We make spares for furnaces that coat 150 mm wafers at low pressure (LPCVD).
We need a door flange with one side exhaust port, to sit between the furnace tube and the load door.

1. Volume: 60 a year, in lots of ten.
2. A loaded boat of 150 mm wafers passes through. Clear way: at least 180 mm across.
3. The door hinge fixes 95 mm from furnace face to door face. Apart from the port, stay within 340 mm across.
4. Furnace side: the furnace face is flat. Our flange holds the O-ring, AS568-372 in FKM (221.6 x 5.33 mm). Two swing bolts stand opposite each other, 282 mm apart; each needs a space 24 mm wide. The flange must come off without removing them. A locating pin, opposite the port and 146.5 mm from the axis, needs a space 10 mm wide.
5. Door side: the door carries the same size of O-ring in its own groove and needs a flat face. Two bolts, in line with the furnace bolts, need 12 mm clearance.
6. Pump line: ISO-K 80 to ISO 1609, held by claws or a loose bolt ring. It arrives midway between the two faces, square to the line of bolts, with its face 273 mm from the axis. It can put 200 N across the port in any direction. Clear way to the pump: at least 65 mm.
7. Inside pressure falls to 0.001 mbar, with atmosphere outside. Safety factor against collapse: 3.
8. It meets silane, phosphine, hydrogen and nitrogen at 20 to 150 °C, and is washed in deionised water. No pockets may trap gas on the vacuum side.
9. Leakage: at most 1 x 10⁻⁹ mbar·l/s at any joint.
10. End faces parallel within 0.25 mm.
11. Mass: at most 11 kg, for one technician to lift.

We have lathes, mills, grinding, sheet work, several welding methods, cleaning and leak testing. Suppliers offer castings, forgings, spinnings, brazing, plating, electropolishing and standard vacuum parts.

## Design

**What the vacuum does to the flange**

Nothing moves, so apart from the bolts' clamping the loads come from air pressure and the pump line.

- Door: the O-ring's mean diameter is about 230 mm. 0.101 N/mm² x π/4 x 230² = 4.2 kN, pressing the door onto the flange and the flange onto the furnace.
- Pump line: its seal is about 90 mm across. 0.101 x π/4 x 90² = 640 N, taken as 650 N, pushing the port towards the axis.
- Side load from the line: 200 N across the port in any direction, 273 mm from the axis.
- Atmosphere on the outside of every wall.

These are small loads for steel. Leak tightness, clean surfaces and the 95 mm height shape the design more than strength does.

**A tube that is wider than its gap**

The natural layout is a spool: a ring at each end, a short barrel between them and a radial port. The height is the difficulty. An ISO-K 80 port suits a 76.1 mm tube, but end rings of 14 and 13 mm leave only 95 - 14 - 13 = 68 mm between them.

| Choice | Option | Result |
|---|---|---|
| Body | Turned from solid | A 305 x 95 mm blank weighs 55 kg, for a product under 10 kg, and the port must still be welded on |
| | Sand casting | Needs a pattern for 60 a year; pores could open under the turned seal faces |
| | **Welded spool** | Stock plate, sheet, tube and bar; chosen |
| Port in 95 mm | Thinner rings, 9.25 mm each | The tube fits between them, but a plain 9.25 mm ring has 29% of the bending stiffness of a 14 mm one: (9.25/14)³ |
| | Narrower tube | A 68 mm seat takes a 67.6 mm tube; with a 1.6 mm wall its bore is 64.4 mm, under the 65 mm needed |
| | **Tube let into both rings** | The reliefs thin the rings only at the port; chosen |
| Joints | Welded outside | The gap in each socket opens to the vacuum and traps gas |
| | **Welded inside** | The gap opens to the air; chosen |
| Furnace bolts | Closed holes | The swing bolts cannot swing clear |
| | **Open slots** | The flange comes off with the bolts in place; chosen |

The tube's seat is 76.5 mm across. It cuts 4.75 mm into the upper (furnace-side) ring and 3.75 mm into the lower (door-side) ring, and leaves 9.25 mm of steel to each seal face, or 5.35 mm under the O-ring groove. The reliefs also guide the tube while it is welded.

**Holding the furnace O-ring**

The groove is 224 mm inside diameter at its floor, so it stretches the 221.6 mm ring by about 1%. The ring then lies against the inner wall, where the atmosphere pushes it.

The groove is 3.9 mm deep. Squeeze is (5.33 - 3.9)/5.33 = 27%, and the ring is fully squeezed when the metal faces meet. With the faces 0.36 mm apart, 20% remains.

The floor is 6.1 mm wide and the flanks lean 5 degrees. The stretched cord's 22.1 mm² fills 88% of the groove's 25.1 mm². I estimate 93% at 150 °C, or 98% with the thickest cord that AS568 allows (5.46 mm). That is full for a gland and needs a hot test; if the ring overfills it, the floor must be wider than 6.1 mm.

The 211 mm bore leaves a flat land 5.4 mm wide inside the groove. Outside it, 10 mm of solid ring separates the groove from the bolt slots.

**Bolts, pin and door**

The slots are 24 mm wide with round ends centred 141 mm from the axis. A 10 mm notch opposite the port takes the locating pin. The upper ring also has four blind M3 holes near its rim.

The lower ring has a plain face and two 12 mm holes in line with the slots. At 305 mm outside diameter, 5.5 mm of steel remains outside each hole, between its chamfers. Its bore is 203 mm, the narrowest point of the boat's path.

**Barrel and port under load**

The barrel is 3 mm thick and 211 mm inside. At the middle of the port opening about 1,780 mm² of its section remains, so the door load gives 4,200/1,780 = 2.4 MPa on average.

Even as a long tube with no rings to support it, the plain shell would buckle at E·t³/(4(1-ν²)R³) = 1.15 MPa, 11 times atmosphere (E = 190,000 MPa, ν = 0.3). The same working gives the port tube a larger factor.

The pump line's side load acts up to 175 mm from the weld at the barrel's bore. Bending in the tube is 200 x 175/6,830 = 5.1 MPa, and the 650 N thrust adds 650/375 = 1.7 MPa.

The weak place is the root of the port. The seat leaves only 2.75 mm of barrel at top and bottom, 1.75 mm at the chamfered outside, beside the ring welds. I estimate a local peak of about 50 MPa there, against a yield of about 130 MPa at 150 °C. This is still to be tested.

**Pieces for lots of ten**

No mould or die is justified at 60 a year. Everything is 304L, which suits the gases and welds well, and one material avoids uneven growth when hot.

| Piece | Material | Process | What the process asks |
|---|---|---|---|
| Upper flange | 304L plate | Plasma-cut ring, turned, milled and drilled | Round slot ends; 1 mm left on the seal face until after welding |
| Lower flange | 304L plate | Plasma-cut ring, turned and drilled | 1 mm left on the seal face; lead-in at the socket |
| Barrel | 304L sheet, 3 mm | Laser cut, rolled, seam welded, rounded and trimmed | One stock thickness; 0.6 mm play in the sockets |
| Port tube | 304L tube, 76.1 x 1.6 mm | Sawn, ends milled | Stock section; saddle to the barrel's bore |
| Port flange | 304L bar | Turned in two chuckings | Thin lip for the inside weld |

No finished parts are bought. The O-rings, centring ring, claws and bolts belong to the furnace and pump line.

**Weld first, true up last**

1. Weld the barrel's seam, round the shell and trim its ends.
2. Fit the barrel into both rings. Line them up with stepped pins through the lower holes and upper slots, then weld inside.
3. Bore the tube's seat through both rings and the barrel in one cut. Until now the barrel is a whole hoop, so it holds its shape.
4. Weld the port flange to the tube from inside.
5. Push the tube in until it is flush with the barrel's bore, square the port to the bolt holes and weld inside.
6. Dress the seams. Turn both seal faces and the groove, so that weld warp is cut away. The port sweeps 557 mm, so this is done on a vertical lathe with a counterweight.
7. Pickle, passivate, flush, dry, measure and helium test.

**Check against the brief**

| Need | Verdict |
|---|---|
| 1. 60 a year | Processes suit lots of ten; not costed |
| 2. Boat way, 180 mm | Met: 203 mm at the narrowest |
| 3. Height 95 mm, within 340 mm across | Met: 95 and 305 mm. From 261 mm out, the port flange stands 7.5 mm beyond each face plane; claws or a bolt ring stand out further. Whether furnace and door leave room there must be asked of the buyer |
| 4. Furnace side | Met on sizes and removal; hot groove fill to be tested, and the ring's bending between its two bolts to be worked out |
| 5. Door side | Met: flat face, 12 mm holes 282 mm apart. Door and furnace bolts share the 68 mm between the rings, so their lengths must suit |
| 6. Pump line | Met on position and ISO-K 80 sizes, with a 72.9 mm clear way; strength at the port's root to be tested |
| 7. Collapse factor 3 | To be tested: the plain barrel has 11, but the port opening is not in that figure |
| 8. Gases, heat, no trapped gas | Met by 304L and inside welds; drying after a wash to be tested |
| 9. Leakage | To be tested on every weld and O-ring seal. Gas also permeates FKM; the buyer must say whether the limit includes that |
| 10. Parallel within 0.25 mm | To be measured after final turning |
| 11. Mass, 11 kg | Met: under 10 kg |

Three weak points need special care. The port's weld runs into the two ring welds at top and bottom, so those spots need the closest leak check. Above the port only 5.35 mm of steel remains under the O-ring groove; how far it bends under the bolts' clamping, and what squeeze is left there, must be worked out before release. The sockets and tube seat open to the air and hold washing liquid, so they must be flushed and dried each time.

design.py (build123d, millimetres) builds the pieces and their assembly, and ends with product, the parts list, where each made piece names the folder of its shop programs. Its other words: bodies: what moves as one, the first standing still; joins: how the copies of a body hold; order: each copy with the way it comes from, and how far; stands: false if it is held, hung or bolted down; mounted: what a wall, door or bench holds; part_of: the larger machine; yearly: how many are made in a year; spec: the ratings, loads, sizes and flows of such a product.

FILE: design.py
"""Door flange of an LPCVD furnace: a welded 304L spool with one ISO-K 80 exhaust port."""
from math import degrees, radians, tan

from build123d import *


MATERIAL = "stainless steel 304L"

# Spool
FLANGE_D = 305
HEIGHT = 95  # seal face to seal face
BORE = 211
BOLT_R = 141  # slots and lower holes lie in line, square to the port
BOLT_ANGLES = (90, 270)
EDGE = 0.5  # chamfer on rims and bores
FIT = 0.6  # play of the welded sockets on the diameter, for rolled shell and raw tube
LEAD = 1  # lead-in on the barrel's ends and on the mouths of its sockets

# Barrel
BARREL_WALL = 3
BARREL_D = BORE + 2 * BARREL_WALL
SOCKET_D = BARREL_D + FIT
LEDGE = 6.5  # each seal face to the barrel's end
BARREL_L = HEIGHT - 2 * LEDGE
SEAM_ANGLE = 150
SEAM_GAP = 0.2  # root gap of the lengthwise TIG weld

# Upper flange
UPPER_T = 14
UPPER_Z = HEIGHT - UPPER_T
# Vacuum face gland for the furnace's O-ring, AS568-372 (221.6 x 5.33), which it squeezes by 27 %
GROOVE_D, GROOVE_W, GROOVE_DEPTH = 224, 6.1, 3.9  # inside diameter and width at the floor
GROOVE_FLANK, GROOVE_CORNER, GROOVE_EDGE = 5, 0.5, 0.25  # degrees, radius at the floor, chamfer at the mouth
GROOVE_MOUTH = GROOVE_W + 2 * GROOVE_DEPTH * tan(radians(GROOVE_FLANK))
SLOT_W, SLOT_CORNER = 24, 6
NOTCH_W, NOTCH_CORNER, NOTCH_ANGLE = 10, 1, 180
RIM_R = 146.5  # centres of the notch and the four small holes
RIM_ANGLES = (120, 174, 186, 240)
RIM_CSK = 4
RIM_THREAD, RIM_THREAD_L = 3, 6  # M3, blind
RIM_DRILL, RIM_DRILL_L = 2.5, 9
CUTOUTS = [*[(SLOT_W, SLOT_CORNER, BOLT_R, angle) for angle in BOLT_ANGLES],
           (NOTCH_W, NOTCH_CORNER, RIM_R, NOTCH_ANGLE)]

# Lower flange
LOWER_T = 13
LOWER_BORE = 203
HOLE_D, HOLE_CSK = 12, 14

# Port tube
TUBE_D, TUBE_WALL = 76.1, 1.6
TUBE_BORE = TUBE_D - 2 * TUBE_WALL
SEAT_D = TUBE_D + 0.4  # the tube's seat; it is wider than the gap between the flanges, so they guide the tube too
PORT_Z = HEIGHT / 2
PORT_X = 273  # spool axis to port face

# Port flange, ISO-K 80 to ISO 1609
PORT_D, PORT_T = 110, 12
RECESS_D, RECESS_DEPTH = 83, 4.5  # takes the centring ring
CLAW_D, CLAW_W, CLAW_DEPTH = 95, 5, 2  # inside diameter, width and depth of the claw groove
WIRE_D, WIRE_AT = 3, 5  # half-round rim groove for a loose bolt ring's retaining wire, and its middle from the face
PORT_EDGE, PORT_BLEND = 0.3, 1  # chamfers, and the radius at the bore's mouth
PORT_SOCKET_D, PORT_SOCKET = TUBE_D + FIT, 6  # leaves a weld lip as thin as the tube
TUBE_END = PORT_X - PORT_T + PORT_SOCKET

AXIS_Z = PORT_D / 2
BASE_Z = AXIS_Z - PORT_Z

ON_BASE = (Align.CENTER, Align.CENTER, Align.MIN)


def make_upper_flange():
    """Underside on z = 0, seal face up."""
    with BuildPart() as flange:
        with BuildSketch() as outline:
            Circle(FLANGE_D / 2)
            for width, corner, radius, angle in CUTOUTS:
                with PolarLocations(radius + width, 1, angle):
                    SlotCenterToCenter(2 * width, width, mode=Mode.SUBTRACT)
                mouth = Vector(FLANGE_D / 2, 0).rotate(Axis.Z, angle)
                fillet(outline.vertices().sort_by_distance(mouth)[:2], corner)
            Circle(BORE / 2, mode=Mode.SUBTRACT)
        extrude(amount=UPPER_T)
        underside, top = flange.faces().filter_by(Plane.XY).sort_by(Axis.Z)
        chamfer(top.edges() + underside.outer_wire().edges(), EDGE)
        Cylinder(SOCKET_D / 2, UPPER_T - LEDGE, align=ON_BASE, mode=Mode.SUBTRACT)  # barrel's socket
        chamfer(flange.edges(Select.LAST).sort_by(Axis.Z)[0], LEAD)
        with BuildSketch(Plane.XZ):  # O-ring groove
            with Locations(((GROOVE_D + GROOVE_W) / 2, UPPER_T - GROOVE_DEPTH / 2)):
                Trapezoid(GROOVE_MOUTH, GROOVE_DEPTH, 90 - GROOVE_FLANK, rotation=180)
        revolve(axis=Axis.Z, mode=Mode.SUBTRACT)
        floor, mouth = flange.edges(Select.LAST).filter_by(GeomType.CIRCLE).group_by(Axis.Z)
        fillet(floor, GROOVE_CORNER)
        chamfer(mouth, GROOVE_EDGE)
        with Locations([Rot(Z=angle) * Pos(RIM_R, 0, UPPER_T) for angle in RIM_ANGLES]):
            CounterSinkHole(RIM_THREAD / 2, RIM_CSK / 2, RIM_THREAD_L, 90)
            Hole(RIM_DRILL / 2, RIM_DRILL_L)
        with BuildSketch(Plane.YZ.shift_origin((0, 0, PORT_Z - UPPER_Z))):  # relief for the tube
            Circle(SEAT_D / 2)
        extrude(amount=FLANGE_D / 2, mode=Mode.SUBTRACT)
    return flange.part


def make_lower_flange():
    """Seal face on z = 0, socket up."""
    with BuildPart() as flange:
        with BuildSketch():
            Circle(FLANGE_D / 2)
            Circle(LOWER_BORE / 2, mode=Mode.SUBTRACT)
        extrude(amount=LOWER_T)  # the underside is a plain seat for the mating O-ring
        with Locations([Rot(Z=angle) * Pos(BOLT_R, 0, LOWER_T) for angle in BOLT_ANGLES]):
            CounterSinkHole(HOLE_D / 2, HOLE_CSK / 2, LOWER_T, 90)
        underside, top = flange.faces().filter_by(Plane.XY).sort_by(Axis.Z)
        chamfer(underside.edges() + top.outer_wire().edges(), EDGE)
        with Locations((0, 0, LEDGE)):  # barrel's socket
            Cylinder(SOCKET_D / 2, LOWER_T - LEDGE, align=ON_BASE, mode=Mode.SUBTRACT)
        chamfer(flange.edges(Select.LAST).sort_by(Axis.Z)[-1], LEAD)
        ledge = flange.faces().filter_by(Plane.XY).sort_by(Axis.Z)[1]
        chamfer(ledge.inner_wires().edges(), EDGE)
        with BuildSketch(Plane.YZ.shift_origin((0, 0, PORT_Z))):  # relief for the tube
            Circle(SEAT_D / 2)
        extrude(amount=FLANGE_D / 2, mode=Mode.SUBTRACT)
    return flange.part


def make_barrel():
    """Rolled shell, centred on the port's axis."""
    gap = degrees(SEAM_GAP / (BORE / 2))
    with BuildPart() as barrel:
        with BuildSketch(Plane.XZ.rotated((0, 0, SEAM_ANGLE + gap / 2))) as wall:
            with Locations(((BORE + BARREL_WALL) / 2, 0)):
                Rectangle(BARREL_WALL, BARREL_L)
            chamfer(wall.vertices().group_by(Axis.X)[-1], LEAD)
        revolve(axis=Axis.Z, revolution_arc=360 - gap)
        with BuildSketch(Plane.YZ):
            Circle(SEAT_D / 2)
        extrude(amount=BARREL_D / 2, mode=Mode.SUBTRACT)
    return barrel.part


def make_port_tube():
    """Along +X from the spool's axis; it is set through the barrel's wall."""
    with BuildPart() as tube:
        with BuildSketch(Plane.YZ):
            Circle(TUBE_D / 2)
            Circle(TUBE_BORE / 2, mode=Mode.SUBTRACT)
        extrude(amount=TUBE_END)
        Cylinder(BORE / 2, BARREL_L, mode=Mode.SUBTRACT)  # coped flush with the barrel's bore
    return tube.part


def make_port_flange():
    """ISO-K 80: back on z = 0, seal face up."""
    with BuildPart() as flange:
        Cylinder(PORT_D / 2, PORT_T, align=ON_BASE)
        with Locations((0, 0, PORT_T)):
            CounterBoreHole(TUBE_BORE / 2, RECESS_D / 2, RECESS_DEPTH)
        back, floor, face = flange.faces().filter_by(Plane.XY).sort_by(Axis.Z)
        chamfer(face.edges() + back.outer_wire().edges(), PORT_EDGE)
        fillet(floor.inner_wires().edges(), PORT_BLEND)
        Cylinder(PORT_SOCKET_D / 2, PORT_SOCKET, align=ON_BASE, mode=Mode.SUBTRACT)
        with BuildSketch(Plane.XZ):
            with Locations((CLAW_D / 2, 0)):
                Rectangle(CLAW_W, CLAW_DEPTH, align=Align.MIN)
            with Locations((PORT_D / 2, PORT_T - WIRE_AT)):
                Circle(WIRE_D / 2)
        revolve(axis=Axis.Z, mode=Mode.SUBTRACT)
    return flange.part


if __name__ == "__main__":
    assembly = Compound(children=[
        Pos(0, 0, BASE_Z) * make_lower_flange(),  # Lower flange-1
        Pos(0, 0, AXIS_Z) * make_barrel(),  # Barrel-1
        Pos(0, 0, BASE_Z + UPPER_Z) * make_upper_flange(),  # Upper flange-1
        Pos(0, 0, AXIS_Z) * make_port_tube(),  # Port tube-1
        Pos(PORT_X - PORT_T, 0, AXIS_Z) * Rot(Y=90) * make_port_flange(),  # Port flange-1
    ])

STEEL = {"material": MATERIAL, "finish": "stainless steel"}
WELDMENT = ["Lower flange-1", "Barrel-1", "Upper flange-1", "Port tube-1", "Port flange-1"]

product = {
    "name": "LPCVD furnace door flange with ISO-K 80 exhaust port",
    "yearly": 60,
    "part_of": "LPCVD furnace",
    "stands": False,
    "mounted": ["Upper flange-1"],  # by the furnace's bolts in the two slots
    "pieces": {
        "Lower flange": {"folder": "lower_flange", **STEEL},
        "Barrel": {"folder": "barrel", **STEEL},
        "Upper flange": {"folder": "upper_flange", **STEEL},
        "Port tube": {"folder": "port_tube", **STEEL},
        "Port flange": {"folder": "port_flange", **STEEL},
    },
    "bodies": {"weldment": WELDMENT},
    # TIG, continuous on the vacuum side; the back of each joint stays open to the air.
    # The barrel's own seam is a fifth weld, drawn as its root gap, and no bead is drawn
    "joins": [
        ["Barrel-1", "Lower flange-1", "weld"],
        ["Barrel-1", "Upper flange-1", "weld"],
        ["Port tube-1", "Barrel-1", "weld"],
        ["Port flange-1", "Port tube-1", "weld"],
    ],
    # Two stepped jig pins, through the lower holes and the upper slots, line the flanges up while the spool is welded.
    # The tube's seat is then bored square to the holes, the port is welded in, and seal faces and groove are turned last.
    "order": [
        {"put": ["Lower flange-1"]},
        {"put": ["Barrel-1"], "from": [0, 0, 1], "travel": 20},
        {"put": ["Upper flange-1"], "from": [0, 0, 1], "travel": 20},
        {"group": "port", "steps": [
            {"put": ["Port tube-1"]},
            {"put": ["Port flange-1"], "from": [1, 0, 0], "travel": 20},
        ]},
        {"put": ["@port"], "from": [1, 0, 0], "travel": 70},
    ],
    "spec": {
        "size": [FLANGE_D / 2 + PORT_X, FLANGE_D, PORT_D],
        "grams": 9600,
        "mates": [
            ["Port flange-1", "ISO-K80 flange", [PORT_X, 0, AXIS_Z], [1, 0, 0]],
            ["Upper flange-1", "O-ring groove AS568-372", [0, 0, BASE_Z + HEIGHT], [0, 0, 1]],
            ["Lower flange-1", "flat O-ring seat", [0, 0, BASE_Z], [0, 0, -1]],
        ],
        "vacuum": WELDMENT,
        "wetted": WELDMENT,
        "meets": ["SiH4", "PH3", "H2", "N2"],
        "mbar": 0.001,
        "bake_c": 150,
        "range_c": [20, 150],
        "wafer": 150,
        "flows": [{"of": "process gas", "in": [0, 0, BASE_Z + HEIGHT - LEDGE], "out": [TUBE_END, 0, AXIS_Z], "bore": 72}],
        "loads": [
            {"in": "Barrel-1", "bar": 1},  # the air presses from outside
            # air pressure on the shut door and on the pump line, and that line's weight
            {"on": "Lower flange-1", "newtons": 4200, "way": [0, 0, 1], "at": [0, 0, BASE_Z]},
            {"on": "Port flange-1", "newtons": 650, "way": [-1, 0, 0], "at": [PORT_X, 0, AXIS_Z]},
            {"on": "Port flange-1", "newtons": 200, "way": [0, 0, -1], "at": [PORT_X, 0, AXIS_Z]},
        ],
    },
}
